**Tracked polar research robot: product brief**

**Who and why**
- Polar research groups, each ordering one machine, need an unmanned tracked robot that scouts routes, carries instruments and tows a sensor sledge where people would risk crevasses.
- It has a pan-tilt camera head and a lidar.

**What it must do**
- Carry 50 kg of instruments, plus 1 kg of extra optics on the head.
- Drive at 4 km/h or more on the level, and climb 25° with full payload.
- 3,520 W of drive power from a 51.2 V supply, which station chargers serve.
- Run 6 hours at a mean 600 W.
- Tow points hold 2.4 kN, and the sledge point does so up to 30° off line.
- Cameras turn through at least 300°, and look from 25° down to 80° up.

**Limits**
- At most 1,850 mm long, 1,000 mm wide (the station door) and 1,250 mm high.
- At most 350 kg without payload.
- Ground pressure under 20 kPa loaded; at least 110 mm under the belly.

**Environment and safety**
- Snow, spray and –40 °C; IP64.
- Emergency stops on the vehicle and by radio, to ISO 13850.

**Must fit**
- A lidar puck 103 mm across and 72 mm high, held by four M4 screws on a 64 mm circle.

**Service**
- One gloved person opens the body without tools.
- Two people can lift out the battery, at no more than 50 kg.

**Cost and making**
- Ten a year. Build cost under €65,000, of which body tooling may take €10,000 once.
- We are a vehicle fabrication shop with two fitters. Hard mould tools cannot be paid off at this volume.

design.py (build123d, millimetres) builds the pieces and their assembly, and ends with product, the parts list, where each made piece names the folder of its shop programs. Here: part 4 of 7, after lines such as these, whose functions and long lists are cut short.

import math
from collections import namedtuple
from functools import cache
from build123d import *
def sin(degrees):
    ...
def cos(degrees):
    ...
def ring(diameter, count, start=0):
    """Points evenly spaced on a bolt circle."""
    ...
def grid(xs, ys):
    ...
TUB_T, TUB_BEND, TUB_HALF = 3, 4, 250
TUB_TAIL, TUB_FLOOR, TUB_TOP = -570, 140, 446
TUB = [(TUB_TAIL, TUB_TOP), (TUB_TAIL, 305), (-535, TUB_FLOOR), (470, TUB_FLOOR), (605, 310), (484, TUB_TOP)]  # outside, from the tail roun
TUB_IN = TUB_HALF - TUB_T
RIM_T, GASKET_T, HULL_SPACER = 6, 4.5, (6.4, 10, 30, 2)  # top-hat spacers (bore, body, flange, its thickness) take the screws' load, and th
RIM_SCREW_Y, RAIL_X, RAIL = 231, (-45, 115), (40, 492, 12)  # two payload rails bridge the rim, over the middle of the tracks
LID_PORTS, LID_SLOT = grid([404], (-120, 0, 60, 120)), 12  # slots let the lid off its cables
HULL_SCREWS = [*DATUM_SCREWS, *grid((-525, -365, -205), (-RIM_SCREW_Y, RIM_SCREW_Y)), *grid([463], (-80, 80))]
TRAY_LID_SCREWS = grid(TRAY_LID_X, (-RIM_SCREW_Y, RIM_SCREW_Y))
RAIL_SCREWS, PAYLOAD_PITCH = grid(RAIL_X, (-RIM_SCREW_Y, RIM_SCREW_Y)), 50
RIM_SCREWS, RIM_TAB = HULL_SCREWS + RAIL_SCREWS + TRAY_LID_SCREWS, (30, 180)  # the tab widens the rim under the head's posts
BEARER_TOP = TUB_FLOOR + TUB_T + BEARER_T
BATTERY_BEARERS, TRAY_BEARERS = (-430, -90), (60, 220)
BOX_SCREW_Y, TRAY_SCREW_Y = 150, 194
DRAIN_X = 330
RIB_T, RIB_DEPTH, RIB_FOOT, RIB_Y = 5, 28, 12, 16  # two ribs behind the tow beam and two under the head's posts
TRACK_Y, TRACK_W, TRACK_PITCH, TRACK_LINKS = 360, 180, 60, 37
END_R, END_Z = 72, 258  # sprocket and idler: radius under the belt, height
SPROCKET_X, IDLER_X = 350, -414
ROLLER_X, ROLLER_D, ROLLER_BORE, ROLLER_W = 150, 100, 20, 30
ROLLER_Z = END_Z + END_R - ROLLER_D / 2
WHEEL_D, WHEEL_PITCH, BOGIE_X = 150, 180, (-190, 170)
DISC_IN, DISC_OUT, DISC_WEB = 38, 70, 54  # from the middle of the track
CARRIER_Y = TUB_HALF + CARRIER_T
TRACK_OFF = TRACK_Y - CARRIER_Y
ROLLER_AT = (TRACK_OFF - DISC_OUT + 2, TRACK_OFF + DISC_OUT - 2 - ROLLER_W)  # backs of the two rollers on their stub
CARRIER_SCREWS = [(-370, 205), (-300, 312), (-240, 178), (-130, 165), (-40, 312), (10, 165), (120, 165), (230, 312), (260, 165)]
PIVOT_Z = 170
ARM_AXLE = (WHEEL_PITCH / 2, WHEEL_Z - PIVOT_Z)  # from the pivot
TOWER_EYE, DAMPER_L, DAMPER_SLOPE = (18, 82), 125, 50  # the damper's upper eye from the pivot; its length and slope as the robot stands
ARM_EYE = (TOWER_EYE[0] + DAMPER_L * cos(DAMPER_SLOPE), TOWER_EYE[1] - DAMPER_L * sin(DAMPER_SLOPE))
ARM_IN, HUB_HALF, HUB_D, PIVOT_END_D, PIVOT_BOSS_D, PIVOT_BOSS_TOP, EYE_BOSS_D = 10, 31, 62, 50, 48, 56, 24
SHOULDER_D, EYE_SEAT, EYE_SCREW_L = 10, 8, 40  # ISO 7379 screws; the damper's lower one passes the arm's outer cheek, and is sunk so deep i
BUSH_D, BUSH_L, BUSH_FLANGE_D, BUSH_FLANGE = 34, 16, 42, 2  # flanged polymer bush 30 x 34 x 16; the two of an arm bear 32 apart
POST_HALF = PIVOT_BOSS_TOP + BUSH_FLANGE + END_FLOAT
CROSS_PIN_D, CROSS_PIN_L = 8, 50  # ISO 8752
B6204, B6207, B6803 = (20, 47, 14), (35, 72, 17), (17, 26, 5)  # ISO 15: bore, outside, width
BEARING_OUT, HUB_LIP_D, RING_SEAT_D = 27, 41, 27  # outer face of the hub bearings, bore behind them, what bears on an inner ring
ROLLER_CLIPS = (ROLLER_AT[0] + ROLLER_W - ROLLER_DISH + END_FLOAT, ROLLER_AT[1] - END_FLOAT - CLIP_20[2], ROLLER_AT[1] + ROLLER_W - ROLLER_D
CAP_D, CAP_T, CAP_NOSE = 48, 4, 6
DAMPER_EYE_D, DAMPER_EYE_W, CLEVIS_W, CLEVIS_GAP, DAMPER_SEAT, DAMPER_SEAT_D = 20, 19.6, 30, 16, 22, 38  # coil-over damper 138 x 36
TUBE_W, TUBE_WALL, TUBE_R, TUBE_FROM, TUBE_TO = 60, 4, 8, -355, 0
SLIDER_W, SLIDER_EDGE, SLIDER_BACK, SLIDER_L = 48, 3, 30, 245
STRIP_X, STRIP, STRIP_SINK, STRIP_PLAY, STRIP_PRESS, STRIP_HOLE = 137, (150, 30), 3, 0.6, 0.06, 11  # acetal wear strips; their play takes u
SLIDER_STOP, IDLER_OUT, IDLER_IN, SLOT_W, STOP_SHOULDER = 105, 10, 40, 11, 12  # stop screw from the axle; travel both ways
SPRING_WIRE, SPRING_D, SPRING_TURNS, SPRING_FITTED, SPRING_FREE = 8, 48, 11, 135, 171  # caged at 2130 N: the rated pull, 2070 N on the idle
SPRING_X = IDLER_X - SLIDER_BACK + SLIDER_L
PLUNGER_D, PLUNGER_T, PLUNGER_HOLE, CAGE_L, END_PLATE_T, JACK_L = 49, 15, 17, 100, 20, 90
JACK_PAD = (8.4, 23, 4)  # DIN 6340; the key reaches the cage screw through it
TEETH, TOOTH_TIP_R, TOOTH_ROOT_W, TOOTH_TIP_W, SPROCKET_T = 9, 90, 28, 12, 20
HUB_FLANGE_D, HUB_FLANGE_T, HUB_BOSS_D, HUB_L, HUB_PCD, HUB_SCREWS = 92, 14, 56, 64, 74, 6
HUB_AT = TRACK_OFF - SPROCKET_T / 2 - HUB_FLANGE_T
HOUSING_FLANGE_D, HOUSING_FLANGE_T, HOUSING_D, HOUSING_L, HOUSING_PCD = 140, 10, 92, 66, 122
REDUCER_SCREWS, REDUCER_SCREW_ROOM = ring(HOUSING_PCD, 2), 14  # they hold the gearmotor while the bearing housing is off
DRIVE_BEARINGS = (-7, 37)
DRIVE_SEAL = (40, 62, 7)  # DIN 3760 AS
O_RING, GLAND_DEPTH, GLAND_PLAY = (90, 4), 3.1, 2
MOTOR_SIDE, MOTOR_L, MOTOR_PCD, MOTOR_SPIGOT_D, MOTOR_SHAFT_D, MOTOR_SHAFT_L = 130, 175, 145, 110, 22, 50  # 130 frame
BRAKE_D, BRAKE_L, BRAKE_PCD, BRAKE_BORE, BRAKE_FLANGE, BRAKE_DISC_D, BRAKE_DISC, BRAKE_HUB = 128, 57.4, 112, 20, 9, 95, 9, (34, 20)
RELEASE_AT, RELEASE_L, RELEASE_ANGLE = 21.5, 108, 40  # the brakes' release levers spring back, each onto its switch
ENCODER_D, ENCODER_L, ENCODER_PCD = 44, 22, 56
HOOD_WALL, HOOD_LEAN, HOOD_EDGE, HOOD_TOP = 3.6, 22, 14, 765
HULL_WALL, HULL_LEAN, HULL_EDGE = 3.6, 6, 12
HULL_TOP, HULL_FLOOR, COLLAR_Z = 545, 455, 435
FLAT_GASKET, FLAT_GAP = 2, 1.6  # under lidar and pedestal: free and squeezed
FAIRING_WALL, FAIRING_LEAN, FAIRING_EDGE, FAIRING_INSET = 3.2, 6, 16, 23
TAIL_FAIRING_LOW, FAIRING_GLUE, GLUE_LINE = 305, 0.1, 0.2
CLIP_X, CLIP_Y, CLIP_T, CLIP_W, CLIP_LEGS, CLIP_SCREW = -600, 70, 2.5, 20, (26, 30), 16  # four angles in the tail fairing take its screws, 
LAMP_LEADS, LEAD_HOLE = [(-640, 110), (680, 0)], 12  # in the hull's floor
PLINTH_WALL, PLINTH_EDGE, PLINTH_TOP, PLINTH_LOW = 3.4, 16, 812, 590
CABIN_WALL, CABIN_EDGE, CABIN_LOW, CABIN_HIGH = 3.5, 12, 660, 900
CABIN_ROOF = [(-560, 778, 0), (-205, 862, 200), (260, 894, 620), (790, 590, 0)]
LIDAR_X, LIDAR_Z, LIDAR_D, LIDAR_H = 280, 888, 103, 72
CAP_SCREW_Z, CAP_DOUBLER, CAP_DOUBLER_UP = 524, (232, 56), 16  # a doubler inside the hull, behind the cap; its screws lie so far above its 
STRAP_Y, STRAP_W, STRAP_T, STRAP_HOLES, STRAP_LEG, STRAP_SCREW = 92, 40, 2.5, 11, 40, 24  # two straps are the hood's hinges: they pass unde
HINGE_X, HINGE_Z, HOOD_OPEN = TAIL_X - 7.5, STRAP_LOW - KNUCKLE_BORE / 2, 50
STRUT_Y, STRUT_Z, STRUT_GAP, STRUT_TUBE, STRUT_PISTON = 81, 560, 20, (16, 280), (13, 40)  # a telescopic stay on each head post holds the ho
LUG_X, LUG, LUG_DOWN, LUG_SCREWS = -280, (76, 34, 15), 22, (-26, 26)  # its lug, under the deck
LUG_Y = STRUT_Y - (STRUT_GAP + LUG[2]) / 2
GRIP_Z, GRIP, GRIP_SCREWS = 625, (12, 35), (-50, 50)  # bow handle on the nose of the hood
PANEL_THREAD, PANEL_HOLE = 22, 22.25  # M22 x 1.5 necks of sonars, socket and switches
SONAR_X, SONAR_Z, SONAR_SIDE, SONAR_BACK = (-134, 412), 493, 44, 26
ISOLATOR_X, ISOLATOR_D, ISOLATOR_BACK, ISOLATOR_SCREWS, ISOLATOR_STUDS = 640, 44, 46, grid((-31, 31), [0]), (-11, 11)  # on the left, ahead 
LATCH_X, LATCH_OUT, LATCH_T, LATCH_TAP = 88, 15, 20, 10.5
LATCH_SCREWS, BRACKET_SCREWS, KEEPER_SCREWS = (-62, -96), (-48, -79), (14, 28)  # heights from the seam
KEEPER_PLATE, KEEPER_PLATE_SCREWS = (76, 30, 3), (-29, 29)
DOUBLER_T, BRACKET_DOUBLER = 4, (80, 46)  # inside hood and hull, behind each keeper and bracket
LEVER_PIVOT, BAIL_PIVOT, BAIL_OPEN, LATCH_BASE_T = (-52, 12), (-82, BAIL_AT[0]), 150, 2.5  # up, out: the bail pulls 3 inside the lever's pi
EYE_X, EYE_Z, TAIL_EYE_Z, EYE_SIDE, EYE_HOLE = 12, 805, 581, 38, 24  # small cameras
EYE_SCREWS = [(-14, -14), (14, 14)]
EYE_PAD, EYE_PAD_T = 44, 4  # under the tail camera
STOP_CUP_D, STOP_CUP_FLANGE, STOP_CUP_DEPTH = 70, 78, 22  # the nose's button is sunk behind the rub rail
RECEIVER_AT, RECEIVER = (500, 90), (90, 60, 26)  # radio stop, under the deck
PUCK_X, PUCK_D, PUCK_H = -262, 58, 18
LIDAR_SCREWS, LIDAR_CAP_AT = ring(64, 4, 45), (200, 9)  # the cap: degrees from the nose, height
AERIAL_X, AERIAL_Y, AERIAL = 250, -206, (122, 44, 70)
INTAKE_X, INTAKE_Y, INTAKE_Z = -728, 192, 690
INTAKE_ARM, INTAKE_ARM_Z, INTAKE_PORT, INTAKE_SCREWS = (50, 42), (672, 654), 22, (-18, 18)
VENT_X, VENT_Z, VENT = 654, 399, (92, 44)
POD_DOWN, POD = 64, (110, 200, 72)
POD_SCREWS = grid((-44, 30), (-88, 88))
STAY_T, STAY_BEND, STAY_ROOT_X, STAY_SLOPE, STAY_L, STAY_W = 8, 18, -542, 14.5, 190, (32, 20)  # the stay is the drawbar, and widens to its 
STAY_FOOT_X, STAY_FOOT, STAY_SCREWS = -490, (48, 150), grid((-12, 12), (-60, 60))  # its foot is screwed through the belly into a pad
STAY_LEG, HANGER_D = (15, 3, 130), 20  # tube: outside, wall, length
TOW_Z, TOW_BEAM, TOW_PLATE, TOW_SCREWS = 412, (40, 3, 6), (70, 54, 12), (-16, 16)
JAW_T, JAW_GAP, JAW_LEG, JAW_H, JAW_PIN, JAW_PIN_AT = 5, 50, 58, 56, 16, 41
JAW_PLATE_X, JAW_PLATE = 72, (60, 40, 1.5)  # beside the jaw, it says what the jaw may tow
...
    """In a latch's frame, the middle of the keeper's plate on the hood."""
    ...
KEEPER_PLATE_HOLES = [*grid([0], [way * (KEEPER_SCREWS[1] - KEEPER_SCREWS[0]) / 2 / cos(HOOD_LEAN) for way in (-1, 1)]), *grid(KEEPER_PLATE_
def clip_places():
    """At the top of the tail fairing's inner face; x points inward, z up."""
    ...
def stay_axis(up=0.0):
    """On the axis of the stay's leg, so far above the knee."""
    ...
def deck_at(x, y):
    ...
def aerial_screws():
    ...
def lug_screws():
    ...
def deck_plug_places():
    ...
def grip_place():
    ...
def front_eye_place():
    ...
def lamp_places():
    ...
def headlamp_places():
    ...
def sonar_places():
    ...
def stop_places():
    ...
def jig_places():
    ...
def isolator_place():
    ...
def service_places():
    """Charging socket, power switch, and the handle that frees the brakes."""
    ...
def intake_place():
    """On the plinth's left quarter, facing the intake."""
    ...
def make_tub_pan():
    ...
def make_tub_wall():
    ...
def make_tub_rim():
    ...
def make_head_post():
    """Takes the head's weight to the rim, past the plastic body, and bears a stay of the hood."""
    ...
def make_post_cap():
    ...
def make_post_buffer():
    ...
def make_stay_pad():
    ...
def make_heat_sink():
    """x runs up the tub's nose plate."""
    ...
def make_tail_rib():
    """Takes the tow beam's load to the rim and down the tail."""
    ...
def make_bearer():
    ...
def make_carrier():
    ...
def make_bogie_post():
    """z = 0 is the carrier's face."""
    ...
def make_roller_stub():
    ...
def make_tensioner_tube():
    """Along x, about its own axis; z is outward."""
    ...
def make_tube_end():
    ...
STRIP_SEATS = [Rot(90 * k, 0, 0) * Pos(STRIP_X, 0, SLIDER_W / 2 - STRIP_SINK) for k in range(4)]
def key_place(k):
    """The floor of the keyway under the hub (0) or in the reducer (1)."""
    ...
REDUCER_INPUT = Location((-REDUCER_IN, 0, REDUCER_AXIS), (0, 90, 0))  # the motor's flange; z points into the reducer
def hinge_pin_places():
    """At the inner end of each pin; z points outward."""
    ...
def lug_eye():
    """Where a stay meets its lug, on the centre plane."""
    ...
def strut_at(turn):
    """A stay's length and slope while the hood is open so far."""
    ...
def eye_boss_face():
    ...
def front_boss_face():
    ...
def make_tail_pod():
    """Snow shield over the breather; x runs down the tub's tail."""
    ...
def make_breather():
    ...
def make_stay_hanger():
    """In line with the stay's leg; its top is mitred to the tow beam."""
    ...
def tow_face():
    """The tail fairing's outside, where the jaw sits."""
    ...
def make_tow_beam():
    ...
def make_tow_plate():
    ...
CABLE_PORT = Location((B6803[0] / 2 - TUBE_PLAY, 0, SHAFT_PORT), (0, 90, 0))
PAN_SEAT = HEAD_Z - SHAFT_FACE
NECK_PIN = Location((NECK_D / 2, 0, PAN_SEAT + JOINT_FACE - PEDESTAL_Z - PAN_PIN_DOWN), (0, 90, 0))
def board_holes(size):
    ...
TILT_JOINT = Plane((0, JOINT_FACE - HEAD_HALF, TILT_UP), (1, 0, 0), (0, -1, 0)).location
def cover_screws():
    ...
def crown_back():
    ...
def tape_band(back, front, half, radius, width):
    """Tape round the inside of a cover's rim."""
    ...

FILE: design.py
# ======== Camera housings; the origin is on the tilt axis at the inner face, z outward
@cache
def make_camera_plate():
    inset = PRINT_WALL + TAPE_GAP
    with BuildPart() as plate:
        with BuildSketch():
            with Locations(((CAMERA_BACK + CAMERA_FRONT) / 2, 0)):
                RectangleRounded(CAMERA_FRONT - CAMERA_BACK - 2 * inset, 2 * (CAMERA_HALF - inset), CAMERA_EDGE - inset)
            Circle(SHAFT_PILOT_D / 2 + 0.1, mode=Mode.SUBTRACT)
            with Locations(*WAVE_OUT_SCREWS):
                Circle(CLEAR[3] / 2, mode=Mode.SUBTRACT)
            with Locations(*PILLARS):
                Circle(4 / 2, mode=Mode.SUBTRACT)  # M4
            with Locations(TILT_PIN):
                Circle(STOP_PIN_D / 2, mode=Mode.SUBTRACT)  # on the thermal side the pin only closes it
        extrude(amount=CAMERA_PLATE_T)
    return plate.part


@cache
def make_camera_tape():
    return tape_band(CAMERA_BACK, CAMERA_FRONT, CAMERA_HALF, CAMERA_EDGE, CAMERA_PLATE_T)


@cache
def make_camera_shelf():
    (back, low), (front, high) = PILLARS[0], PILLARS[-1]
    with BuildPart() as shelf:
        with BuildSketch():
            with Locations(((back + front) / 2, 0)):
                RectangleRounded(front - back + 14, high - low + 14, 7)
            with Locations(*PILLARS, *grid(CAMERA_SCREWS, [0])):
                Circle(CLEAR[4] / 2, mode=Mode.SUBTRACT)
            with Locations(*grid(LID_SCREWS, [0]), *OPTICS_SCREWS):
                Circle(4 / 2, mode=Mode.SUBTRACT)  # M4
        extrude(amount=SHELF_T)
    return shelf.part


FAR_SET_SCREW = Location((SET_SCREW_SEAT, 0, -SHAFT_END - SHAFT_FLAT_AT - (2 * HEAD_HALF + POD_GAPS[1] - JOINT_FACE)), (0, 90, 0))


@cache
def make_far_hub():
    """Holds the thermal camera's housing off the head."""
    bore, pilot, back = B6803[0] / 2, SHAFT_PILOT_D / 2, 1 - POD_GAPS[1]
    with BuildPart() as hub:
        add(turned((bore, back, 0.5), (FAR_HUB_D / 2, back, 1), (FAR_HUB_D / 2, 0, 0.5), (pilot, 0), (pilot, CAMERA_PLATE_T - 1, 0.5), (bore, CAMERA_PLATE_T - 1, 0.5)))
        with Locations(*FAR_HUB_SCREWS):
            add(tapped(3, 7), mode=Mode.SUBTRACT)
        with Locations(FAR_SET_SCREW):
            Cylinder(4 / 2, SET_SCREW_SEAT - bore + 1, align=DOWN, mode=Mode.SUBTRACT)  # M4
            Cylinder(5 / 2, FAR_HUB_D / 2, align=UP, mode=Mode.SUBTRACT)
    return hub.part


def camera_cover(width, visor):
    shelf = CAMERA_PLATE_T + PILLAR_L + SHELF_T
    with BuildPart(mode=Mode.PRIVATE) as cover:
        for inset, mode in ((0, Mode.ADD), (PRINT_WALL, Mode.SUBTRACT)):
            with BuildPart(mode=mode) as form:
                with BuildSketch(Plane.XZ):
                    add(rounded([(CAMERA_BACK + inset, -inset, 0), (CAMERA_FRONT - inset, -inset, 0), (CAMERA_FRONT - inset, width - inset, CAMERA_EDGE + 1 - inset), (CAMERA_BACK + inset, width - inset, CAMERA_HEEL - inset)]))
                extrude(amount=CAMERA_HALF - inset, both=True)
                fillet([edge for edge in form.edges() if abs(edge.center().Y) > 1 and edge.bounding_box().max.Z > 1], CAMERA_EDGE - inset)
        with Locations(*[(x, 0, shelf) for x in LID_SCREWS]):
            Cylinder(7, width - shelf - 1, align=UP)
        with Locations(*[(x, 0, width) for x in LID_SCREWS]):
            CounterBoreHole(CLEAR[4] / 2, 4, width - shelf - LID_SEAT)
        with Locations(Location((CAMERA_FRONT, 0, CAMERA_AXIS), (0, 90, 0))):
            add(sleeve(0, WINDOW_D + 10, -PRINT_WALL - 2, 0))
            CounterBoreHole(LENS_PORT / 2, WINDOW_D / 2 + 0.15, WINDOW_T, 8)
        with Locations((CAMERA_BACK + CAMERA_HEEL + 14, 0, width)):
            Box(1.2, 2 * (CAMERA_HALF - CAMERA_EDGE), 1.2, mode=Mode.SUBTRACT)  # seam
        with BuildSketch(Plane.XY.offset(CAMERA_EDGE)):
            top = visor * CAMERA_HALF
            Polygon((CAMERA_FRONT - 12, top), (CAMERA_FRONT + VISOR, top - visor * 12), (CAMERA_FRONT + VISOR, top - visor * 15), (CAMERA_FRONT - 2, top - visor * 8), (CAMERA_FRONT - 12, top - visor * 2), align=None)
        extrude(amount=width - 2 * CAMERA_EDGE, dir=(0, 0, 1))
    return cover.part


@cache
def make_day_cover():
    shelf = CAMERA_PLATE_T + PILLAR_L + SHELF_T
    with BuildPart() as cover:
        add(camera_cover(DAY_W, 1))
        with Locations(*[(x, y, shelf) for x, y in OPTICS_SCREWS]):
            Cylinder(7, DAY_W - shelf - 1, align=UP)
            Hole(CLEAR[4] / 2)
    return cover.part


@cache
def make_thermal_cover():
    return camera_cover(THERMAL_W, -1)


def camera_module(length, lens):
    """Hangs under the shelf by two M4 screws."""
    top = CAMERA_PLATE_T + PILLAR_L
    with BuildPart(mode=Mode.PRIVATE) as camera:
        with Locations((CAMERA_NOSE, 0, top)):
            Box(length, 54, 2 * (top - CAMERA_AXIS), align=(Align.MAX, Align.CENTER, Align.MAX))
        fillet(camera.edges().filter_by(Axis.X), 4)
        with Locations(Location((CAMERA_NOSE - length, 0, CAMERA_AXIS), (0, -90, 0))):
            Box(*SOCKET, align=UP)
        with Locations(Location((CAMERA_NOSE, 0, CAMERA_AXIS), (0, 90, 0))):
            add(turned((0, 0), (lens / 2, 0), (lens / 2, 27), (lens / 2 - 3, 27), (lens / 2 - 4, 24), (0, 25)))
        with Locations(*[(x, 0, top) for x in CAMERA_SCREWS]):
            Hole(4 / 2, 7)
    return camera.part


@cache
def make_day_camera():
    return camera_module(DAY_L, 46)


@cache
def make_thermal_camera():
    return camera_module(THERMAL_L, 50)


@cache
def make_window():
    return sleeve(0, WINDOW_D, -WINDOW_T, 0)


# ======== Boxes: a folded trough with two side plates welded in, and a lid
def trough_path(size):
    """Its outside in side view, on z = 0."""
    half, top = size[0] / 2 + BOX_T, size[2]
    return [(-half - BOX_FLANGE, top), (-half, top), (-half, 0), (half, 0), (half, top), (half + BOX_FLANGE, top)]


def lid_screws(size):
    reach = size[0] / 2 + BOX_T + BOX_FLANGE - 8
    return grid((-reach, reach), (30 - size[1] / 2, size[1] / 2 - 30))


def unit_holes(layout):
    """(x, y, screw size) of the units that stand on a plate."""
    return [(x + dx, y + dy, UNITS[name].screw) for name, places in layout.items() for x, y in places for dx, dy in UNITS[name].holes]


def nut_holes(layout):
    return [(x, y, CLINCH[size][0]) for x, y, size in unit_holes(layout)]


def trough(size, floor_holes):
    with BuildPart(mode=Mode.PRIVATE) as sheet:
        add(folded(trough_path(size), BOX_T, BOX_T, size[1]))
        with Locations(*lid_screws(size)):
            Hole(CLINCH[4][0] / 2)
        for x, y, diameter in floor_holes:
            with Locations((x, y)):
                Hole(diameter / 2)
    return sheet.part


def box_side(size):
    half, top = size[0] / 2 + BOX_T, size[2] + BOX_T
    with BuildPart(mode=Mode.PRIVATE) as plate:
        with BuildSketch():
            add(rounded([(-half, 0, 2 * BOX_T), (-half, top, 1), (half, top, 1), (half, 0, 2 * BOX_T)]))
        extrude(amount=BOX_T)
    return plate.part


def box_lid(size, holes):
    with BuildPart(mode=Mode.PRIVATE) as lid:
        with BuildSketch():
            RectangleRounded(size[0] + 2 * (BOX_T + BOX_FLANGE), size[1] + 2 * BOX_T, 15)
            for x, y, diameter in [(x, y, CLEAR[4]) for x, y in lid_screws(size)] + holes:
                with Locations((x, y)):
                    Circle(diameter / 2, mode=Mode.SUBTRACT)
        extrude(amount=BOX_T)
    return lid.part


BOX_SCREWS = grid([x - BATTERY_X for x in BATTERY_BEARERS], (-BOX_SCREW_Y, BOX_SCREW_Y))
LID_HOLES = [(CASE_X - BATTERY_X + x, y, CLEAR[6]) for x, y in CASE_MOUNTS] + nut_holes(LID_UNITS)
ENTRY_PLACE = Plane((CASE[0] / 2 + BOX_T, 0, ENTRY_Z), (0, 1, 0), (1, 0, 0))


def make_battery_trough():
    return trough(BATTERY_BOX, [(x, y, CLEAR[6]) for x, y in BOX_SCREWS])


@cache
def make_battery_side():
    return box_side(BATTERY_BOX)


def make_battery_lid():
    return box_lid(BATTERY_BOX, LID_HOLES + [(x, y, PORT_HOLE) for x, y in BATTERY_PORTS])


def foam_pad(length, width, holes=()):
    with BuildPart(mode=Mode.PRIVATE) as pad:
        with BuildSketch():
            RectangleRounded(length - 1, width - 1, 2)
            for x, y, diameter in holes:
                with Locations((x, y)):
                    Circle(diameter / 2, mode=Mode.SUBTRACT)
        extrude(amount=FOAM_T)
    return pad.part


def make_floor_foam():
    return foam_pad(BATTERY_BOX[0] - 4, BATTERY_BOX[1], [(x, y, 18) for x, y in BOX_SCREWS])


def make_top_foam():
    corner = (HEATER_LEAD[0], 0)
    with BuildPart() as pad:
        add(foam_pad(*BATTERY_BOX[:2], [(x, y, 32) for x, y in BATTERY_PORTS] + [(x, y, 15) for x, y, _ in LID_HOLES]))
        with BuildSketch():
            for start, end in ((BATTERY_PORTS[2], corner), (corner, HEATER_LEAD)):
                SlotCenterPoint((Vector(start) + Vector(end)) / 2, end, 10)  # way for the heater's lead
        extrude(amount=FOAM_T, mode=Mode.SUBTRACT)
    return pad.part


@cache
def make_side_foam():
    return foam_pad(BATTERY_BOX[0], BATTERY[2] + HEATER_T + 1)


@cache
def make_end_foam():
    return foam_pad(BATTERY[1], BATTERY[2] + HEATER_T + 1)


def make_heater_mat():
    with BuildPart() as mat:
        Box(BATTERY[0] - 20, BATTERY[1] - 20, HEATER_T, align=UP)
    return mat.part


def make_battery():
    length, width, depth = HANDLE_WELL
    with BuildPart() as pack:
        Box(*BATTERY, align=UP)
        fillet(pack.edges().filter_by(Axis.Z), 15)
        with Locations((0, 0, BATTERY[2])), GridLocations(0, 2 * HANDLE_Y, 1, 2):
            Box(length, width, depth, align=DOWN, mode=Mode.SUBTRACT)
            with Locations((0, 0, -HANDLE_BAR / 2 - 1)):
                Cylinder(HANDLE_BAR / 2, length, rotation=(0, 90, 0))
        with Locations((0, 0, BATTERY[2])), Locations(*BATTERY_PORTS):
            add(turned((0, 0), (11, 0), (11, 8), (POLE_D / 2, 8), (POLE_D / 2, POLE_H, 1), (0, POLE_H)))
    return pack.part


@cache
def make_battery_plug():
    """Its lead leaves along x."""
    (diameter, height), (up, out) = POLE_PLUG, POLE_LEAD
    with BuildPart() as plug:
        add(turned((POLE_D / 2, 0), (diameter / 2, 0), (diameter / 2, height, 2), (0, height), (0, POLE_H - POLE_PLUG_AT), (POLE_D / 2, POLE_H - POLE_PLUG_AT)))
        with Locations(Location((0, 0, up), (0, 90, 0))):
            Cylinder(9, out, align=UP)
    return plug.part


def make_case_trough():
    with BuildPart() as sheet:
        add(trough(CASE, [(x, y, CLEAR[6]) for x, y in CASE_MOUNTS] + nut_holes(CASE_UNITS) + [(VEHICLE_BOARD_AT[0] + x, VEHICLE_BOARD_AT[1] + y, CLINCH[3][0]) for x, y in board_holes(VEHICLE_BOARD)]))
        with BuildSketch(ENTRY_PLACE):
            RectangleRounded(*ENTRY, 4)
            with Locations(*grid(ENTRY_SCREWS, [0])):
                Circle(CLINCH[4][0] / 2)
            with Locations(PAYLOAD_SOCKET):
                Circle(PANEL_HOLE / 2)
        extrude(amount=-BOX_T, mode=Mode.SUBTRACT)
    return sheet.part


@cache
def make_case_side():
    return box_side(CASE)


@cache
def make_case_lid():
    with BuildPart() as lid:
        add(box_lid(CASE, [(HOOD_SOCKET_X + x, y, CLINCH[4][0]) for x, y in HOOD_SOCKET_SCREWS]))
        with BuildSketch(), Locations((HOOD_SOCKET_X, 0)):
            RectangleRounded(HOOD_SOCKET[0] + 1, HOOD_SOCKET[1] + 1, 1.5)
        extrude(amount=BOX_T, mode=Mode.SUBTRACT)
    return lid.part


def make_hood_socket():
    length, width, depth = HOOD_SOCKET
    with BuildPart() as socket:
        with BuildSketch():
            RectangleRounded(length + 8, width + 30, 4)
            with Locations(*HOOD_SOCKET_SCREWS):
                Circle(CLEAR[4] / 2, mode=Mode.SUBTRACT)
        extrude(amount=UNIT_FLANGE)
        with BuildSketch():
            RectangleRounded(length, width, 3)
        extrude(amount=depth, both=True)
    return socket.part


def make_hood_plug():
    length, width, depth = HOOD_SOCKET
    with BuildPart() as plug:
        with BuildSketch(Plane.XY.offset(depth)):
            RectangleRounded(length + 6, width + 6, 6)
        extrude(amount=HOOD_PLUG_H - depth)
        fillet(plug.edges().group_by(Axis.Z)[-1], 4)
        with Locations(Location((0, 0, (depth + HOOD_PLUG_H) / 2), (0, 90, 0))):
            Cylinder(14, length + 6, align=UP)  # gland
    return plug.part


def make_cable_entry():
    with BuildPart() as plate:
        with BuildSketch():
            RectangleRounded(ENTRY[0] + 34, ENTRY[1] + 12, 6)
            for x, diameter in ENTRY_WAYS.values():
                with Locations((x, 0)):
                    Circle(diameter / 2 + 0.25, mode=Mode.SUBTRACT)
            with Locations(*grid(ENTRY_SCREWS, [0])):
                Circle(CLEAR[4] / 2, mode=Mode.SUBTRACT)
        extrude(amount=5)
    return plate.part


@cache
def make_rubber_mount():
    with BuildPart() as mount:
        add(turned((0, -10), (3, -10, 0.5), (3, 0), (MOUNT_D / 2, 0), (MOUNT_D / 2, 2), (MOUNT_D / 2 - 1, MOUNT_H / 2), (MOUNT_D / 2, MOUNT_H - 2), (MOUNT_D / 2, MOUNT_H), (3, MOUNT_H), (3, MOUNT_H - 7), (0, MOUNT_H - 7)))
    return mount.part


TRAY = [(-TRAY_HALF - TRAY_FOOT, BEARER_TOP), (TRAY_T - TRAY_HALF, BEARER_TOP), (TRAY_T - TRAY_HALF, TRAY_Z - TRAY_T), (TRAY_HALF - TRAY_T, TRAY_Z - TRAY_T), (TRAY_HALF - TRAY_T, BEARER_TOP), (TRAY_HALF + TRAY_FOOT, BEARER_TOP)]


def make_drive_tray():
    """Bridges the two motors; its own x lies across the robot, and y points aft."""
    x, y, length, width = TRAY_SLOT
    with BuildPart() as tray:
        with Locations((0, -(TRAY_FROM + TRAY_TO) / 2, 0)):
            add(folded(TRAY, TRAY_T, TRAY_T, TRAY_TO - TRAY_FROM))
        with Locations((0, -TRAY_LEG_TO, TRAY_Z - 26)):
            Box(500, 300, 300, align=(Align.CENTER, Align.MAX, Align.MAX), mode=Mode.SUBTRACT)  # clears the reducers
        with BuildSketch(Plane.XY.offset(TRAY_Z)), Locations((y, -x)):
            RectangleRounded(width, length, 20)
        extrude(amount=-TRAY_T, mode=Mode.SUBTRACT)
        with Locations(*[(y, -x, TRAY_Z) for x, y, _ in unit_holes(TRAY_UNITS)]):
            Hole(CLINCH[5][0] / 2, TRAY_T)
        with Locations(*[(y, -x, BEARER_TOP + TRAY_T) for x, y in grid(TRAY_BEARERS, (-TRAY_SCREW_Y, TRAY_SCREW_Y))]):
            Hole(7 / 2, TRAY_T)
    return tray.part


# ======== Bought electrical units
def flanged_unit(name, fins=0):
    (length, width, height), holes, screw, studs, sockets = UNITS[name]
    with BuildPart(mode=Mode.PRIVATE) as case:
        with BuildSketch():
            RectangleRounded(length, width, 4)
            with Locations(*holes):
                Circle(CLEAR[screw] / 2, mode=Mode.SUBTRACT)
        extrude(amount=UNIT_FLANGE)
        with BuildSketch():
            RectangleRounded(length - 28, width, 4)
        extrude(amount=height)
        if fins:
            with Locations((0, 0, height / 2 + UNIT_FLANGE)), GridLocations((length - 44) / (fins - 1), width, fins, 2):
                Box(4, 12, height, mode=Mode.SUBTRACT)
        for x, y in studs:
            with Locations((x, y, height)):
                add(turned((0, 0), (8, 0), (8, 6), (4, 6), (4, STUD_H), (0, STUD_H)))
        for x, y in sockets:
            with Locations((x, y, height)):
                Box(*SOCKET, align=UP)
    return case.part


@cache
def make_motor_controller():
    return flanged_unit("controller", fins=16)


@cache
def make_contactor():
    return flanged_unit("contactor")


@cache
def make_precharge_relay():
    return flanged_unit("relay")


def make_isolator():
    """z = 0 is the hull's outside."""
    with BuildPart() as switch:
        with BuildSketch():
            RectangleRounded(76, ISOLATOR_D + 4, 10)
            with Locations(*ISOLATOR_SCREWS):
                Circle(CLEAR[5] / 2, mode=Mode.SUBTRACT)
        extrude(amount=UNIT_FLANGE)
        add(turned((0, -ISOLATOR_BACK), (ISOLATOR_D / 2, -ISOLATOR_BACK, 1), (ISOLATOR_D / 2, 0), (18, 0), (18, 10, 2), (0, 10)))
        Box(40, 8, 24, align=UP)  # its key
        with Locations(*[(x, 0, -ISOLATOR_BACK) for x in ISOLATOR_STUDS]):
            Cylinder(4, STUD_H, align=DOWN)
    return switch.part


@cache
def make_brake_resistor():
    with BuildPart() as resistor:
        Box(*DUMP, align=UP)
        with Locations((0, 0, DUMP[2])), GridLocations(10, 0, 5, 1):
            Box(4, DUMP[1], 4, mode=Mode.SUBTRACT)
        with Locations(*DUMP_SCREWS):
            Cylinder(5 / 2, 11, align=UP, mode=Mode.SUBTRACT)
    return resistor.part


def make_stop_receiver():
    with BuildPart() as receiver:
        Box(*RECEIVER, align=DOWN)
        fillet(receiver.edges().filter_by(Axis.Z), 6)
    return receiver.part


@cache
def make_converter():
    return flanged_unit("converter", fins=9)


@cache
def make_fuse_holder():
    return flanged_unit("fuse")


@cache
def make_branch_fuse():
    return flanged_unit("branch fuse")


@cache
def make_precharge_resistor():
    return flanged_unit("resistor")


@cache
def make_bus_bar():
    return flanged_unit("bus bar")


@cache
def make_computer():
    return flanged_unit("computer", fins=12)


@cache
def make_radio():
    return flanged_unit("radio")


@cache
def make_navigator():
    return flanged_unit("navigator")


def make_safety_relay():
    return flanged_unit("safety relay")


def bare_board(size):
    with BuildPart(mode=Mode.PRIVATE) as board:
        with BuildSketch():
            Rectangle(*size)
            with Locations(*board_holes(size)):
                Circle(3.2 / 2, mode=Mode.SUBTRACT)
        extrude(amount=BOARD_T)
    return board.part


@cache
def make_vehicle_board():
    return bare_board(VEHICLE_BOARD)


@cache
def make_joint_board():
    return bare_board(JOINT_BOARD)


# ======== Places
SIDES = {"right": -1, "left": 1}
OVER = Rot(180, 0, 0)
STANCE = Rot(0, 0, 90)  # the nose points away, along +y


def outward(side, x, y, z):
    """On a cross axis; its own z points away from the tub."""
    return Plane((x, side * y, z), (1, 0, 0), (0, side, 0)).location


def side_view(y, x=0, z=0):
    """For a plate that is drawn as seen from the right."""
    return Plane((x, y, z), (1, 0, 0), (0, -1, 0)).location


def forward(x, y, z, way=1):
    return Plane((x, y, z), (0, 1, 0), (way, 0, 0)).location


def lift(z):
    return Pos(0, 0, z)


def on(frames, *places):
    """Every place in every frame."""
    return [(frame.location if isinstance(frame, Plane) else frame) * place for frame in frames for place in places]


def spots(points, z=0, turn=Rot()):
    return [Pos(x, y, z) * turn for x, y, *_ in points]


def both_ways(z):
    return [lift(z), OVER * lift(z)]


def behind(frames, wall):
    """For screws that come from the back of a wall."""
    return on(frames, lift(-wall) * OVER)


def unit_places(layout, plate, name):
    return on([plate], *spots(layout[name]))


def unit_screws(layout, plate):
    return on([plate], *spots(unit_holes(layout), UNIT_FLANGE))


if __name__ == "__main__":
    sides = list(SIDES.values())
    bogies = [(x, side * TRACK_Y) for side in sides for x in BOGIE_X]
    posts = [outward(side, x, CARRIER_Y, PIVOT_Z) for side in sides for x in BOGIE_X]
    arms = [Plane((x, y, PIVOT_Z), (way, 0, 0), (0, -way, 0)).location for x, y in bogies for way in (-1, 1)]
    wheels = on(arms, Pos(*ARM_AXLE))
    dampers = on(arms, Plane((*TOWER_EYE, 0), (0, 0, 1), (cos(DAMPER_SLOPE), -sin(DAMPER_SLOPE), 0)).location)
    rods = on(dampers, lift(DAMPER_L) * OVER)
    inner, ends = [[k for k in range(8) if k % 4 in wheels_of_side] for wheels_of_side in ((1, 2), (0, 3))]
    idlers = [outward(side, IDLER_X, TRACK_Y, END_Z) for side in sides]
    sliders = [outward(side, IDLER_X, CARRIER_Y + TUBE_W / 2, END_Z) for side in sides]
    tubes = [forward(0, side * (CARRIER_Y + TUBE_W / 2), END_Z) for side in sides]
    stubs = [outward(side, ROLLER_X, CARRIER_Y, ROLLER_Z) for side in sides]
    drives = [outward(side, SPROCKET_X, CARRIER_Y, END_Z) for side in sides]
    motors = on(drives, REDUCER_INPUT)
    brakes = on(motors, lift(-MOTOR_L) * OVER)
    releases = [brake * Rot(0, 0, side * RELEASE_ANGLE) * lift(RELEASE_AT) for brake, side in zip(brakes, sides)]
    hubs = wheels + idlers
    caps = on(wheels, *both_ways(DISC_WEB)) + on(idlers, lift(BEARING_OUT + CAP_T + CAP_NOSE) * OVER) + on(posts, lift(TRACK_OFF + POST_HALF)) + on(drives, lift(HUB_AT + HUB_L))
    cap_screws = on(caps[:16], lift(CAP_T + CAP_NOSE)) + on(caps[16:18], OVER) + on(caps[18:], lift(CAP_T + CAP_NOSE))
    box, box_top = Pos(BATTERY_X, 0, BEARER_TOP), Pos(BATTERY_X, 0, BATTERY_LID_Z + BOX_T)
    foam_z = BEARER_TOP + BOX_T + FOAM_T + (BATTERY[2] + HEATER_T) / 2
    case, case_floor, tray = Pos(CASE_X, 0, CASE_Z), Pos(CASE_X, 0, CASE_Z + BOX_T), lift(TRAY_Z)
    pod, tow = on_strip(TUB, 1, POD_DOWN).location, tow_face().location
    latches = [latch_frame(side).location for side in sides]
    bosses = [flank(form_cabin, EYE_X, EYE_Z, side).location for side in sides]
    eye_walls = [stern(form_hood, 0, TAIL_EYE_Z).location, bow(form_hull, 0, SONAR_Z).location]
    front_boss, grip, clips = front_eye_place().location, grip_place().location, on(clip_places(), Pos())
    eyes = on(bosses, eye_boss_face()) + [eye_walls[0] * lift(EYE_PAD_T), eye_walls[1], front_boss * front_boss_face()]
    stop_walls, isolator, lidar = on(stop_places(), Pos()), isolator_place().location, Pos(LIDAR_X, 0, LIDAR_Z + FLAT_GAP)
    stop_buttons = stop_walls[:2] + on(stop_walls[2:3], lift(-STOP_CUP_DEPTH)) + stop_walls[3:]
    pack, rail_z = box * lift(BOX_T + FOAM_T + HEATER_T), HULL_FLOOR + HULL_WALL + HULL_SPACER[3]
    pole_aims = [Vector(*LID_UNITS[unit][0]) + Vector(*UNITS[unit].studs[0]) - Vector(*pole) for unit, pole in zip(("fuse", "bus bar"), BATTERY_PORTS)]
    dumps = behind([on_strip(TUB, 3, along) for along in DUMP_ALONG], TUB_T)
    plinth, foot, head = Pos(PAN_X, 0, PLINTH_TOP), Pos(PAN_X, 0, PLINTH_TOP + FLAT_GAP), Pos(PAN_X, 0, HEAD_Z)
    servos = [Pos(PAN_X, 0, PAN_SEAT), head * TILT_JOINT]
    cameras = [outward(side, PAN_X, HEAD_HALF + gap, TILT_Z) for side, gap in zip(sides, POD_GAPS)]
    far_cheek = head * Plane((0, HEAD_HALF - FAR_CHEEK_T, TILT_UP), (-1, 0, 0), (0, 1, 0)).location
    lens = Location((CAMERA_FRONT, 0, CAMERA_AXIS), (0, 90, 0))
    shelf_z = CAMERA_PLATE_T + PILLAR_L
    board_feet = [plinth * Pos(PAN_BOARD_X, 0, -PLINTH_WALL - BACKING_T) * OVER, head * Pos(TILT_BOARD_X, 0, BASE_T), case_floor * Pos(*VEHICLE_BOARD_AT)]
    standoffs = on(board_feet[:2], *spots(board_holes(JOINT_BOARD))) + on(board_feet[2:], *spots(board_holes(VEHICLE_BOARD)))
    lamps, services = on(lamp_places() + headlamp_places(), Pos()), on(service_places(), Pos())
    entry, hood_socket = case * ENTRY_PLACE.location, case_floor * Pos(HOOD_SOCKET_X, 0, CASE[2] + BOX_T)
    doubler_back, bracket_back = [wall + GLUE_LINE + DOUBLER_T for wall in (HOOD_WALL, HULL_WALL)]
    keepers, post_tops = on(latches, keeper_seat()), on([Pos(PAN_X, 0, POST_TOP)], *spots(HEAD_POSTS))
    (strut_l, strut_slope), (open_l, open_slope) = strut_at(0), strut_at(HOOD_OPEN)
    struts = [Plane((PAN_X, side * STRUT_Y, STRUT_Z), (0, 1, 0), (cos(strut_slope), 0, sin(strut_slope))).location for side in sides]
    strut_rods = on(struts, lift(strut_l) * OVER)
    strut_feet = [outward(side, PAN_X, HEAD_POSTS[1][1] - HEAD_POST_D / 2, STRUT_Z) for side in sides]
    clinched = {  # by thread, the nuts that each sheet bears
        3: {"Case trough-1": behind(standoffs[8:], BOX_T)},
        4: {"Battery trough-1": on([box], *spots(lid_screws(BATTERY_BOX), BATTERY_BOX[2], OVER)), "Battery lid-1": behind(unit_screws(LID_UNITS, box_top), UNIT_FLANGE + BOX_T),
            "Case trough-1": on([case], *spots(lid_screws(CASE), CASE[2], OVER), *spots(unit_holes(CASE_UNITS), 0, OVER)) + on([entry], *spots(grid(ENTRY_SCREWS, [0]), -BOX_T, OVER)),
            "Case lid-1": on([hood_socket], *spots(HOOD_SOCKET_SCREWS, -BOX_T, OVER))},
        5: {"Drive tray-1": behind(unit_screws(TRAY_UNITS, tray), UNIT_FLANGE + TRAY_T), **{f"Hood strap-{k + 1}": behind(strap_screws([y]), STRAP_T) for k, y in enumerate((STRAP_Y, -STRAP_Y))},
            **{f"Fairing clip-{k + 1}": [clip * Pos(CLIP_SCREW, 0, -CLIP_T) * OVER] for k, clip in enumerate(clips)}},
        6: {"Tub pan-1": [Pos(DRAIN_X, 0, TUB_FLOOR + TUB_T)]}}

    places = {
        # Tub
        "Tub pan": [Pos()],
        "Tub wall": [side_view(-TUB_IN), side_view(TUB_HALF)],
        "Tub rim": [lift(TUB_TOP)],
        "Bearer": spots(grid(BATTERY_BEARERS + TRAY_BEARERS, [0]), TUB_FLOOR + TUB_T),
        "Stay pad": [Pos(STAY_FOOT_X, 0, TUB_FLOOR + TUB_T)],
        "Tail rib": [side_view(side * y + RIB_T / 2) for y in (RIB_Y + RIB_T / 2, HEAD_POSTS[1][1]) for side in sides],
        "Head post": on([Pos(PAN_X, 0, TUB_TOP + RIM_T)], *spots(HEAD_POSTS)),
        "Post cap": post_tops,
        "Post buffer": on(post_tops, lift(POST_CAP_T + POST_GAP)),
        "Buffer nut": on(post_tops, lift(POST_CAP_T)),
        "Tow beam": [Pos()],
        "Tow plate": [tow * lift(-FAIRING_WALL - TOW_PLATE[2])],
        "Stay hanger": [stay_axis(STAY_LEG[2]).location],
        "Drain screw": [Pos(DRAIN_X, 0, TUB_FLOOR) * OVER],
        "Breather": [pod],
        "Tail pod": [pod],
        "Pod screw": behind(on([pod], *spots(POD_SCREWS)), TUB_T),
        "Brake resistor": dumps,
        "Heat sink": on([on_strip(TUB, 3)], *spots(grid([0], (-COOLER_Y, COOLER_Y)))),
        "Resistor screw": behind(on(dumps, *spots(DUMP_SCREWS)), TUB_T + COOLER_BASE),
        # Side carriers
        "Carrier": [side_view(-TUB_HALF), side_view(CARRIER_Y)],
        "Bogie post": posts,
        "Roller stub": stubs,
        "Tensioner tube": on(sliders, Pos(-IDLER_X, 0)),
        "Tube end": on(tubes, lift(TUBE_TO)),
        "Carrier screw": [outward(side, x, TUB_IN, z) * OVER for side in sides for x, z in CARRIER_SCREWS],
        "Return roller": on(stubs, *map(lift, ROLLER_AT)),
        "Roller circlip": on(stubs, *map(lift, ROLLER_CLIPS)),
        # Bogies
        "Bogie arm": arms,
        "Pivot bush": on(arms, lift(ARM_IN - BUSH_FLANGE), lift(PIVOT_BOSS_TOP + BUSH_FLANGE) * OVER),
        "Stop block": [side_view(y, x, PIVOT_Z) for x, y in bogies],
        "Cross pin": spots(bogies, PIVOT_Z - CROSS_PIN_L / 2),
        "Stop buffer": [rods[k] for k in inner],
        "Damper body": [dampers[k] for k in inner],
        "Damper rod": [rods[k] for k in inner],
        "Bogie spring": [dampers[k] * lift(DAMPER_SEAT) for k in inner],
        "End stop buffer": [rods[k] for k in ends],
        "End damper body": [dampers[k] for k in ends],
        "End damper rod": [rods[k] for k in ends],
        "End bogie spring": [dampers[k] * lift(DAMPER_SEAT) for k in ends],
        "Damper screw": on(arms, Pos(*ARM_EYE, ARM_IN + EYE_SEAT) * OVER),
        "Clevis bush": on(arms, Pos(*TOWER_EYE)),
        "Clevis screw": on(arms, Pos(*TOWER_EYE, -CLEVIS_W / 2)),
        "Clevis nut": on(arms, Pos(*TOWER_EYE, -CLEVIS_W / 2) * OVER),
        "Hub bearing inner ring": on(hubs, *both_ways(BEARING_OUT - B6204[2])),
        "Hub bearing outer ring": on(hubs, *both_ways(BEARING_OUT - B6204[2])),
        "Bearing spacer": hubs,
        "Hub circlip": on(hubs, OVER * lift(BEARING_OUT)),
        "Wheel axle": wheels,
        "Wheel disc": on(wheels, *both_ways(0)),
        "Tyre": on(wheels, *both_ways(0)),
        "End cap": caps,
        "Cap screw": cap_screws,
        # Idlers and tensioners
        "Idler": idlers,
        "Idler axle": idlers,
        "Slider": sliders,
        "Wear strip": on(sliders, *STRIP_SEATS),

        "Slider screw": on(sliders, Pos(SLIDER_STOP, 0, SLIDER_W / 2 - STRIP_SINK)),
        "Tensioner spring": on(tubes, lift(SPRING_X)),
        "Plunger": on(tubes, lift(SPRING_X + SPRING_FITTED)),
        "Cage screw": on(tubes, lift(SPRING_X)),
        "Jack pad": on(tubes, lift(SPRING_X + SPRING_FITTED + PLUNGER_T - JACK_PAD[2])),
        "Jack screw": on(tubes, lift(SPRING_X + SPRING_FITTED + PLUNGER_T + JACK_L)),
        "Jack nut": on(tubes, lift(TUBE_TO + END_PLATE_T)),
        # Track drives
        "Track": [side_view(side * TRACK_Y) for side in sides],
        "Sprocket": on(drives, lift(HUB_AT + HUB_FLANGE_T)),
        "Sprocket hub": on(drives, lift(HUB_AT)),
        "Sprocket screw": on(drives, *spots(ring(HUB_PCD, HUB_SCREWS, 30), HUB_AT + HUB_FLANGE_T + SPROCKET_T)),
        "Sprocket shaft": drives,
        "Hub key": on(drives, key_place(0)),
        "Tail key": on(drives, key_place(1)),
        "Bearing housing": drives,
        "Drive bearing inner ring": on(drives, *map(lift, DRIVE_BEARINGS)),
        "Drive bearing outer ring": on(drives, *map(lift, DRIVE_BEARINGS)),
        "Drive spacer": on(drives, lift(DRIVE_BEARINGS[0] + B6207[2])),
        "Housing circlip": on(drives, lift(DRIVE_BEARINGS[0]) * OVER),
        "Shaft circlip": on(drives, lift(DRIVE_BEARINGS[0]) * OVER),
        "Drive seal": on(drives, lift(HOUSING_L - DRIVE_SEAL[2])),
        "Housing O-ring": on(drives, lift(GLAND_DEPTH / 2)),
        "Housing screw": on(drives, *spots(ring(HOUSING_PCD, 4, 45), HOUSING_FLANGE_T)),
        "Reducer housing": drives,
        "Reducer output": drives,
        "Reducer input": motors,
        "Reducer screw": on(drives, *spots(REDUCER_SCREWS)),
        "Motor case": motors,
        "Motor rotor": motors,
        "Motor screw": on(motors, *spots(ring(MOTOR_PCD, 4, 45), -12, OVER)),
        "Brake body": brakes,
        "Brake release": releases,
        "Release stop": releases,
        "Release switch": releases,
        "Brake disc": brakes,
        "Brake screw": on(brakes, *spots(ring(BRAKE_PCD, 3, 270), BRAKE_L)),
        "Encoder case": on(brakes, lift(BRAKE_L)),
        "Encoder hub": on(brakes, lift(BRAKE_L)),
        "Encoder screw": on(brakes, *spots(ring(ENCODER_PCD, 2), BRAKE_L + 1.5)),
        # Battery box
        "Battery trough": [box],
        "Battery side": on([box], side_view(-BATTERY_BOX[1] / 2), side_view(BATTERY_BOX[1] / 2 + BOX_T)),
        "Box screw": on([box], *spots(BOX_SCREWS, BOX_T)),
        "Floor foam": [box * lift(BOX_T)],
        "Side foam": [outward(side, BATTERY_X, BATTERY[1] / 2, foam_z) for side in sides],
        "End foam": [forward(BATTERY_X + way * BATTERY[0] / 2, 0, foam_z, way) for way in (-1, 1)],
        "Top foam": [box_top * lift(-BOX_T - FOAM_T)],
        "Heater mat": [box * lift(BOX_T + FOAM_T)],
        "Battery": [pack],
        "Battery lid": [box_top * lift(-BOX_T)],
        "Grommet": on([box_top], *spots(BATTERY_PORTS, -BOX_T)) + spots(LID_PORTS, rail_z),
        "Battery plug": [pack * Plane((*pole, BATTERY[2] + POLE_PLUG_AT), aim, (0, 0, 1)).location for pole, aim in zip(BATTERY_PORTS, pole_aims)],
        "Lid screw": on([box_top], *spots(lid_screws(BATTERY_BOX))) + on([case_floor], *spots(lid_screws(CASE), CASE[2] + BOX_T)),
        "Main fuse": unit_places(LID_UNITS, box_top, "fuse"),
        "Bus bar": unit_places(LID_UNITS, box_top, "bus bar"),
        "Terminal screw": unit_screws(LID_UNITS, box_top),
        # Drive tray
        "Drive tray": [Rot(0, 0, 90)],
        "Tray screw": spots(grid(TRAY_BEARERS, (-TRAY_SCREW_Y, TRAY_SCREW_Y)), BEARER_TOP + TRAY_T),
        "Motor controller": unit_places(TRAY_UNITS, tray, "controller"),
        "Contactor": unit_places(TRAY_UNITS, tray, "contactor"),
        "Converter 24 V": unit_places(TRAY_UNITS, tray, "converter")[:1],
        "Converter 12 V": unit_places(TRAY_UNITS, tray, "converter")[1:],
        "Charge fuse": unit_places(TRAY_UNITS, tray, "branch fuse")[:1],
        "Converter fuse": unit_places(TRAY_UNITS, tray, "branch fuse")[1:2],
        "Drive fuse": unit_places(TRAY_UNITS, tray, "branch fuse")[2:],
        "Precharge relay": unit_places(TRAY_UNITS, tray, "relay"),
        "Precharge resistor": unit_places(TRAY_UNITS, tray, "resistor"),
        "Unit screw": unit_screws(TRAY_UNITS, tray),
        # Electronics box
        "Rubber mount": on([case], *spots(CASE_MOUNTS, -MOUNT_H)),
        "Mount nut": on([case], *spots(CASE_MOUNTS, -MOUNT_H - BOX_T, OVER)),
        "Case trough": [case],
        "Case side": on([case], side_view(-CASE[1] / 2), side_view(CASE[1] / 2 + BOX_T)),
        "Case lid": [case_floor * lift(CASE[2])],
        "Mount screw": on([case_floor], *spots(CASE_MOUNTS)),
        "Cable entry": [entry],
        "Entry screw": on([entry], *spots(grid(ENTRY_SCREWS, [0]), 5)),
        "Payload socket": [entry * Pos(*PAYLOAD_SOCKET)],
        "Hood socket": [hood_socket],
        "Hood plug": [hood_socket * Rot(0, 0, 180)],
        "Socket screw": on([hood_socket], *spots(HOOD_SOCKET_SCREWS, UNIT_FLANGE)),
        "Computer": unit_places(CASE_UNITS, case_floor, "computer"),
        "Radio": unit_places(CASE_UNITS, case_floor, "radio"),
        "Navigator": unit_places(CASE_UNITS, case_floor, "navigator"),
        "Safety relay": unit_places(CASE_UNITS, case_floor, "safety relay"),
        "Case screw": unit_screws(CASE_UNITS, case_floor),
        "Vehicle board": on(board_feet[2:], lift(BOARD_STAND)),
        "Joint board": on(board_feet[:2], lift(BOARD_STAND)),
        "Standoff": standoffs,
        "Board screw": on(standoffs, lift(BOARD_STAND + BOARD_T)),
        # Nuts in sheet
        "Clinch nut M3": sum(clinched[3].values(), []),
        "Clinch nut M4": sum(clinched[4].values(), []),
        "Clinch nut M5": sum(clinched[5].values(), []),
        "Clinch nut M6": sum(clinched[6].values(), []),
        # Hull
        "Hull gasket": [lift(TUB_TOP + RIM_T)],
        "Hull spacer": spots(RIM_SCREWS, TUB_TOP + RIM_T),
        "Hull": [Pos()],
        "Hull screw": spots(HULL_SCREWS, rail_z),
        "Bay floor": [lift(rail_z)],
        "Tray lid": [lift(rail_z)],
        "Tray lid screw": spots(TRAY_LID_SCREWS, rail_z + BOX_T),
        "Payload rail": spots(grid(RAIL_X, [0]), rail_z + BOX_T),
        "Rail screw": spots(RAIL_SCREWS, rail_z + BOX_T + RAIL[2]),
        "Tail fairing": [Pos()],
        "Fairing clip": clips,
        "Clip screw": on(clips, Pos(CLIP_SCREW, 0, HULL_WALL)),
        "Nose fairing": [Pos()],
        "Rub rail": [Pos()],
        "Hood seal": [Pos()],
        "Lead grommet": spots(LAMP_LEADS, HULL_FLOOR),
        "Tail cap": [Pos()],
        "Cap doubler": [cap_seat().location * Pos(0, -CAP_DOUBLER_UP, -bracket_back)],
        "Hinge pin": on(hinge_pin_places(), Pos()),
        "Hood strap": spots(grid([0], (-STRAP_Y, STRAP_Y))),
        "Tail cap screw": behind(on([cap_seat()], *spots(CAP_SCREWS)), bracket_back),
        "Hood screw": on(strap_screws(), lift(HOOD_WALL)),
        "Hood stay tube": struts,
        "Hood stay rod": strut_rods,
        "Post screw": strut_feet,
        "Post nut": on(strut_feet, OVER),
        "Hood lug": [deck_at(LUG_X, side * LUG_Y).location * lift(-HOOD_WALL) for side in sides],
        "Lug pivot screw": [outward(side, lug_eye().X, LUG_Y + LUG[2] / 2, lug_eye().Z) for side in sides],
        "Lug screw": on(lug_screws(), Pos()),
        "Jig screw": [plane.location for plane in jig_places()],
        "Jig nut": [plane.location * lift(-HOOD_WALL) * OVER for plane in jig_places()],
        "Latch bracket": latches,
        "Bracket doubler": on(latches, on_hull(sum(BRACKET_SCREWS) / 2) * lift(-bracket_back)),
        "Bracket screw": behind(on(latches, *map(on_hull, BRACKET_SCREWS)), bracket_back),
        "Latch base": on(latches, lift(LATCH_OUT)),
        "Latch lever": on(latches, lift(LATCH_OUT)),
        "Latch bail": on(latches, lift(LATCH_OUT)),
        "Latch screw": on(latches, *spots(grid([0], LATCH_SCREWS), LATCH_OUT + LATCH_BASE_T)),
        "Marker lamp": lamps,
        "Lamp grommet": on(lamps, lift(-FAIRING_WALL)),
        "Sonar": on(sonar_places(), Pos()),
        "Charge socket": services[:1],
        "Power switch body": services[1:2],
        "Power switch button": services[1:2],
        "Release handle": services[2:],
        "Isolator": [isolator],
        "Isolator screw": on([isolator], *spots(ISOLATOR_SCREWS, UNIT_FLANGE)),
        "Isolator nut": on([isolator], *spots(ISOLATOR_SCREWS, -HULL_WALL, OVER)),
        "Panel nut": (on(sonar_places() + services, lift(-HULL_WALL)) + [button * lift(-wall) for button, wall in zip(stop_buttons, (CABIN_WALL, HOOD_WALL, PRINT_WALL, CABIN_WALL))]
                      + [entry * Pos(*PAYLOAD_SOCKET, -BOX_T)]),
        "Vent grille": [flank(form_nose_fairing, VENT_X, VENT_Z, side).location for side in sides],
        "Tail stay": [Pos()],
        "Stay leg": [stay_axis().location],
        "Stay screw": on([Pos(STAY_FOOT_X, 0, TUB_FLOOR - STAY_T)], *spots(STAY_SCREWS, 0, OVER)),
        "Stay foot screw": [stay_axis(-STAY_T).location * OVER],
        "Tow jaw": [tow],
        "Jaw plate": [tow * Pos(JAW_PLATE_X, 0, 0)],
        "Jaw washer": on([tow * lift(z) for z in (-2 * JAW_WASHER[2], -JAW_WASHER[2], JAW_T)], *spots(grid([0], TOW_SCREWS))),
        "Jaw screw": on([tow], *spots(grid([0], TOW_SCREWS), JAW_T + JAW_WASHER[2])),
        "Tow pin": [tow * Pos(-JAW_GAP / 2 - JAW_T, 0, JAW_PIN_AT) * Rot(0, -90, 0) * Rot(0, 0, 180)],
        # Hood
        "Hood": [Pos()],
        "Plinth": [Pos()],
        "Cabin": [Pos()],
        "Cabin bead": [Pos()],
        "Hood handle": [grip],
        "Handle screw": behind(on([grip], *spots(grid(GRIP_SCREWS, [0]))), HOOD_WALL),
        "Deck plug": on(deck_plug_places(), Pos()),
        "Latch keeper": latches,
        "Keeper plate": keepers,
        "Keeper doubler": on(keepers, lift(-doubler_back)),
        "Keeper screw": behind(on(keepers, *spots(KEEPER_PLATE_HOLES[:2])), doubler_back),
        "Keeper plate screw": on(keepers, *spots(KEEPER_PLATE_HOLES[2:], KEEPER_PLATE[2])),
        "Keeper plate nut": behind(on(keepers, *spots(KEEPER_PLATE_HOLES[2:])), doubler_back),
        "Harness cleat": [deck_at(*CLEAT_AT).location * lift(-HOOD_WALL)],
        "Camera boss": bosses,
        "Front boss": [front_boss],
        "Camera pad": eye_walls[:1],
        "Small camera": eyes,
        "Small camera screw": on(eyes[:2] + eyes[4:], *spots(EYE_SCREWS, 2.5)),
        "Tail eye screw": on(eyes[2:4], *spots(EYE_SCREWS, 2.5)),
        "Tail eye nut": on(eye_walls, *spots(EYE_SCREWS, -HOOD_WALL, OVER)),
        "Stop button body": stop_buttons,
        "Stop button head": stop_buttons,
        "Stop cup": stop_walls[2:3],
        "Stop receiver": [deck_at(*RECEIVER_AT).location * lift(-HOOD_WALL)],
        "Satellite antenna": [on_profile(CABIN_ROOF, PUCK_X).location],
        "Lidar gasket": [lidar * lift(-FLAT_GAP)],
        "Lidar base": [lidar],
        "Lidar window": [lidar],
        "Lidar cap": [lidar * Rot(0, 0, LIDAR_CAP_AT[0]) * Location((LIDAR_D / 2, 0, LIDAR_CAP_AT[1]), (0, 90, 0))],
        "Lidar screw": behind(on([lidar], *spots(LIDAR_SCREWS)), CABIN_WALL + FLAT_GAP),
        "Aerial": [deck_at(AERIAL_X, AERIAL_Y).location],
        "Aerial cover": [Pos()],
        "Aerial screw": behind(aerial_screws(), HOOD_WALL),
        "Intake body": [Pos()],
        "Intake cap": [Pos(INTAKE_X, INTAKE_Y, INTAKE_Z)],
        "Intake screw": behind(on([intake_place()], *spots(grid(INTAKE_SCREWS, [0]))), PLINTH_WALL),
        "Intake membrane": behind([intake_place()], PLINTH_WALL),
        # Servo joints: pan, then tilt
        "Wave housing": servos,
        "Wave output": servos,
        "Wave input": servos,
        "Joint housing": servos,
        "Joint screw": on(servos, *spots(WAVE_SCREWS, JOINT_SCREW_SEAT)),
        "Stator": servos,
        "Magnet rotor": servos,
        "Rotor hub": servos,
        "Rotor screw": on(servos, *spots(WAVE_IN_SCREWS, WAVE_IN - ROTOR_WEB, OVER)),
        "Joint brake": servos,
        "Joint brake disc": servos,
        "Joint brake screw": on(servos, *spots(JOINT_BRAKE_SCREWS, READER_Z, OVER)),
        "Encoder reader": servos,
        "Reader screw": on(servos, *spots(READER_SCREWS, READER_Z - READER_T, OVER)),
        "Encoder ring": servos,
        "Output shaft": servos,
        "Port sleeve": on(servos[1:], CABLE_PORT),
        "Joint seal": on(servos, lift(JOINT_FACE - JOINT_SEAL[2])),
        # Pedestal and head
        "Foot gasket": [plinth],
        "Pedestal foot": [foot],
        "Pedestal": [foot * lift(FOOT_T)],
        "Pedestal screw": on([foot], *spots(PEDESTAL_SCREWS, 0, OVER)),
        "Backing plate": [plinth * lift(-PLINTH_WALL)],
        "Head spigot": on([Pos(PAN_X, 0, BACKING_Z)], *spots(HEAD_POSTS)),
        "Spigot screw": on([plinth], *spots(HEAD_POSTS, -PLINTH_WALL)),
        "Foot screw": on([foot], *spots(FOOT_SCREWS, FOOT_T)),
        "Head base": [head],
        "Base screw": on([head], *spots(WAVE_OUT_SCREWS, BASE_T - BASE_SINK)),
        "Pan stop pin": [foot * lift(FOOT_T) * NECK_PIN * lift(-PAN_PIN_SEAT), head * Pos(-PAN_PIN_R, 0, BASE_T) * OVER],
        "Drive cheek": servos[1:],
        "Bearing cheek": [far_cheek],
        "Drive cheek screw": on(servos[1:], *spots(grid(CHEEK_SCREWS, [BASE_T / 2 - TILT_UP]), JOINT_FACE - CHEEK_SINK[1])),
        "Bearing cheek screw": on([far_cheek], *spots(grid(CHEEK_SCREWS, [BASE_T / 2 - TILT_UP]), FAR_CHEEK_T - CHEEK_SINK[1])),
        "Tilt bearing inner ring": [far_cheek * lift(FAR_CHEEK_T - B6803[2])],
        "Tilt bearing outer ring": [far_cheek * lift(FAR_CHEEK_T - B6803[2])],
        "Head cover": [head],
        "Head tape": [head],
        "Head cover screw": on([head], *[plane.location for plane in cover_screws()]),
        "Crown plate": [head * crown_back().location],
        "Crown screw": on([head * crown_back().location], *spots(CROWN_SCREWS, CROWN_PLATE[2])),
        # Camera housings: day on the right, thermal on the left
        "Camera plate": cameras,
        "Plate screw": on(cameras[:1], *spots(WAVE_OUT_SCREWS, CAMERA_PLATE_T)),
        "Tilt stop pin": on(cameras, Pos(*TILT_PIN, CAMERA_PLATE_T) * OVER),
        "Far hub": cameras[1:],
        "Far hub screw": on(cameras[1:], *spots(FAR_HUB_SCREWS, CAMERA_PLATE_T)),
        "Set screw": on(cameras[1:], FAR_SET_SCREW * lift(B6803[0] / 2 - TUBE_PLAY - SHAFT_FLAT + 10 - SET_SCREW_SEAT)),
        "Pillar": on(cameras, *spots(PILLARS, CAMERA_PLATE_T)),
        "Camera shelf": on(cameras, lift(shelf_z)),
        "Shelf screw": on(cameras, *spots(PILLARS, shelf_z + SHELF_T)),
        "Day camera": cameras[:1],
        "Thermal camera": cameras[1:],
        "Camera screw": on(cameras, *spots(grid(CAMERA_SCREWS, [0]), shelf_z + SHELF_T)),
        "Day cover": cameras[:1],
        "Thermal cover": cameras[1:],
        "Camera tape": cameras,
        "Camera cover screw": on(cameras, *spots(grid(LID_SCREWS, [0]), shelf_z + SHELF_T + LID_SEAT)),
        "Optics screw": on(cameras[:1], *spots(OPTICS_SCREWS, DAY_W)),
        "Day window": on(cameras[:1], lens),
        "Thermal window": on(cameras[1:], lens),
    }

    assembly = Compound(children=[
        # Tub
        *[STANCE * at * make_tub_pan() for at in places["Tub pan"]],  # Tub pan
        *[STANCE * at * make_tub_wall() for at in places["Tub wall"]],  # Tub wall
        *[STANCE * at * make_tub_rim() for at in places["Tub rim"]],  # Tub rim
        *[STANCE * at * make_bearer() for at in places["Bearer"]],  # Bearer
        *[STANCE * at * make_stay_pad() for at in places["Stay pad"]],  # Stay pad
        *[STANCE * at * make_tail_rib() for at in places["Tail rib"]],  # Tail rib
        *[STANCE * at * make_head_post() for at in places["Head post"]],  # Head post
        *[STANCE * at * make_post_cap() for at in places["Post cap"]],  # Post cap
        *[STANCE * at * make_post_buffer() for at in places["Post buffer"]],  # Post buffer
        *[STANCE * at * make_nut(8, 13, 4) for at in places["Buffer nut"]],  # Buffer nut
        *[STANCE * at * make_tow_beam() for at in places["Tow beam"]],  # Tow beam
        *[STANCE * at * make_tow_plate() for at in places["Tow plate"]],  # Tow plate
        *[STANCE * at * make_stay_hanger() for at in places["Stay hanger"]],  # Stay hanger
        *[STANCE * at * make_button_screw(6, 8) for at in places["Drain screw"]],  # Drain screw
        *[STANCE * at * make_breather() for at in places["Breather"]],  # Breather
        *[STANCE * at * make_tail_pod() for at in places["Tail pod"]],  # Tail pod
        *[STANCE * at * make_tapping_screw(4.2, 13) for at in places["Pod screw"]],  # Pod screw
        *[STANCE * at * make_brake_resistor() for at in places["Brake resistor"]],  # Brake resistor
        *[STANCE * at * make_heat_sink() for at in places["Heat sink"]],  # Heat sink
        *[STANCE * at * make_socket_screw(5, 20) for at in places["Resistor screw"]],  # Resistor screw
        # Side carriers
        *[STANCE * at * make_carrier() for at in places["Carrier"]],  # Carrier
        *[STANCE * at * make_bogie_post() for at in places["Bogie post"]],  # Bogie post
        *[STANCE * at * make_roller_stub() for at in places["Roller stub"]],  # Roller stub
        *[STANCE * at * make_tensioner_tube() for at in places["Tensioner tube"]],  # Tensioner tube
        *[STANCE * at * make_tube_end() for at in places["Tube end"]],  # Tube end
        *[STANCE * at * make_socket_screw(8, 12) for at in places["Carrier screw"]],  # Carrier screw
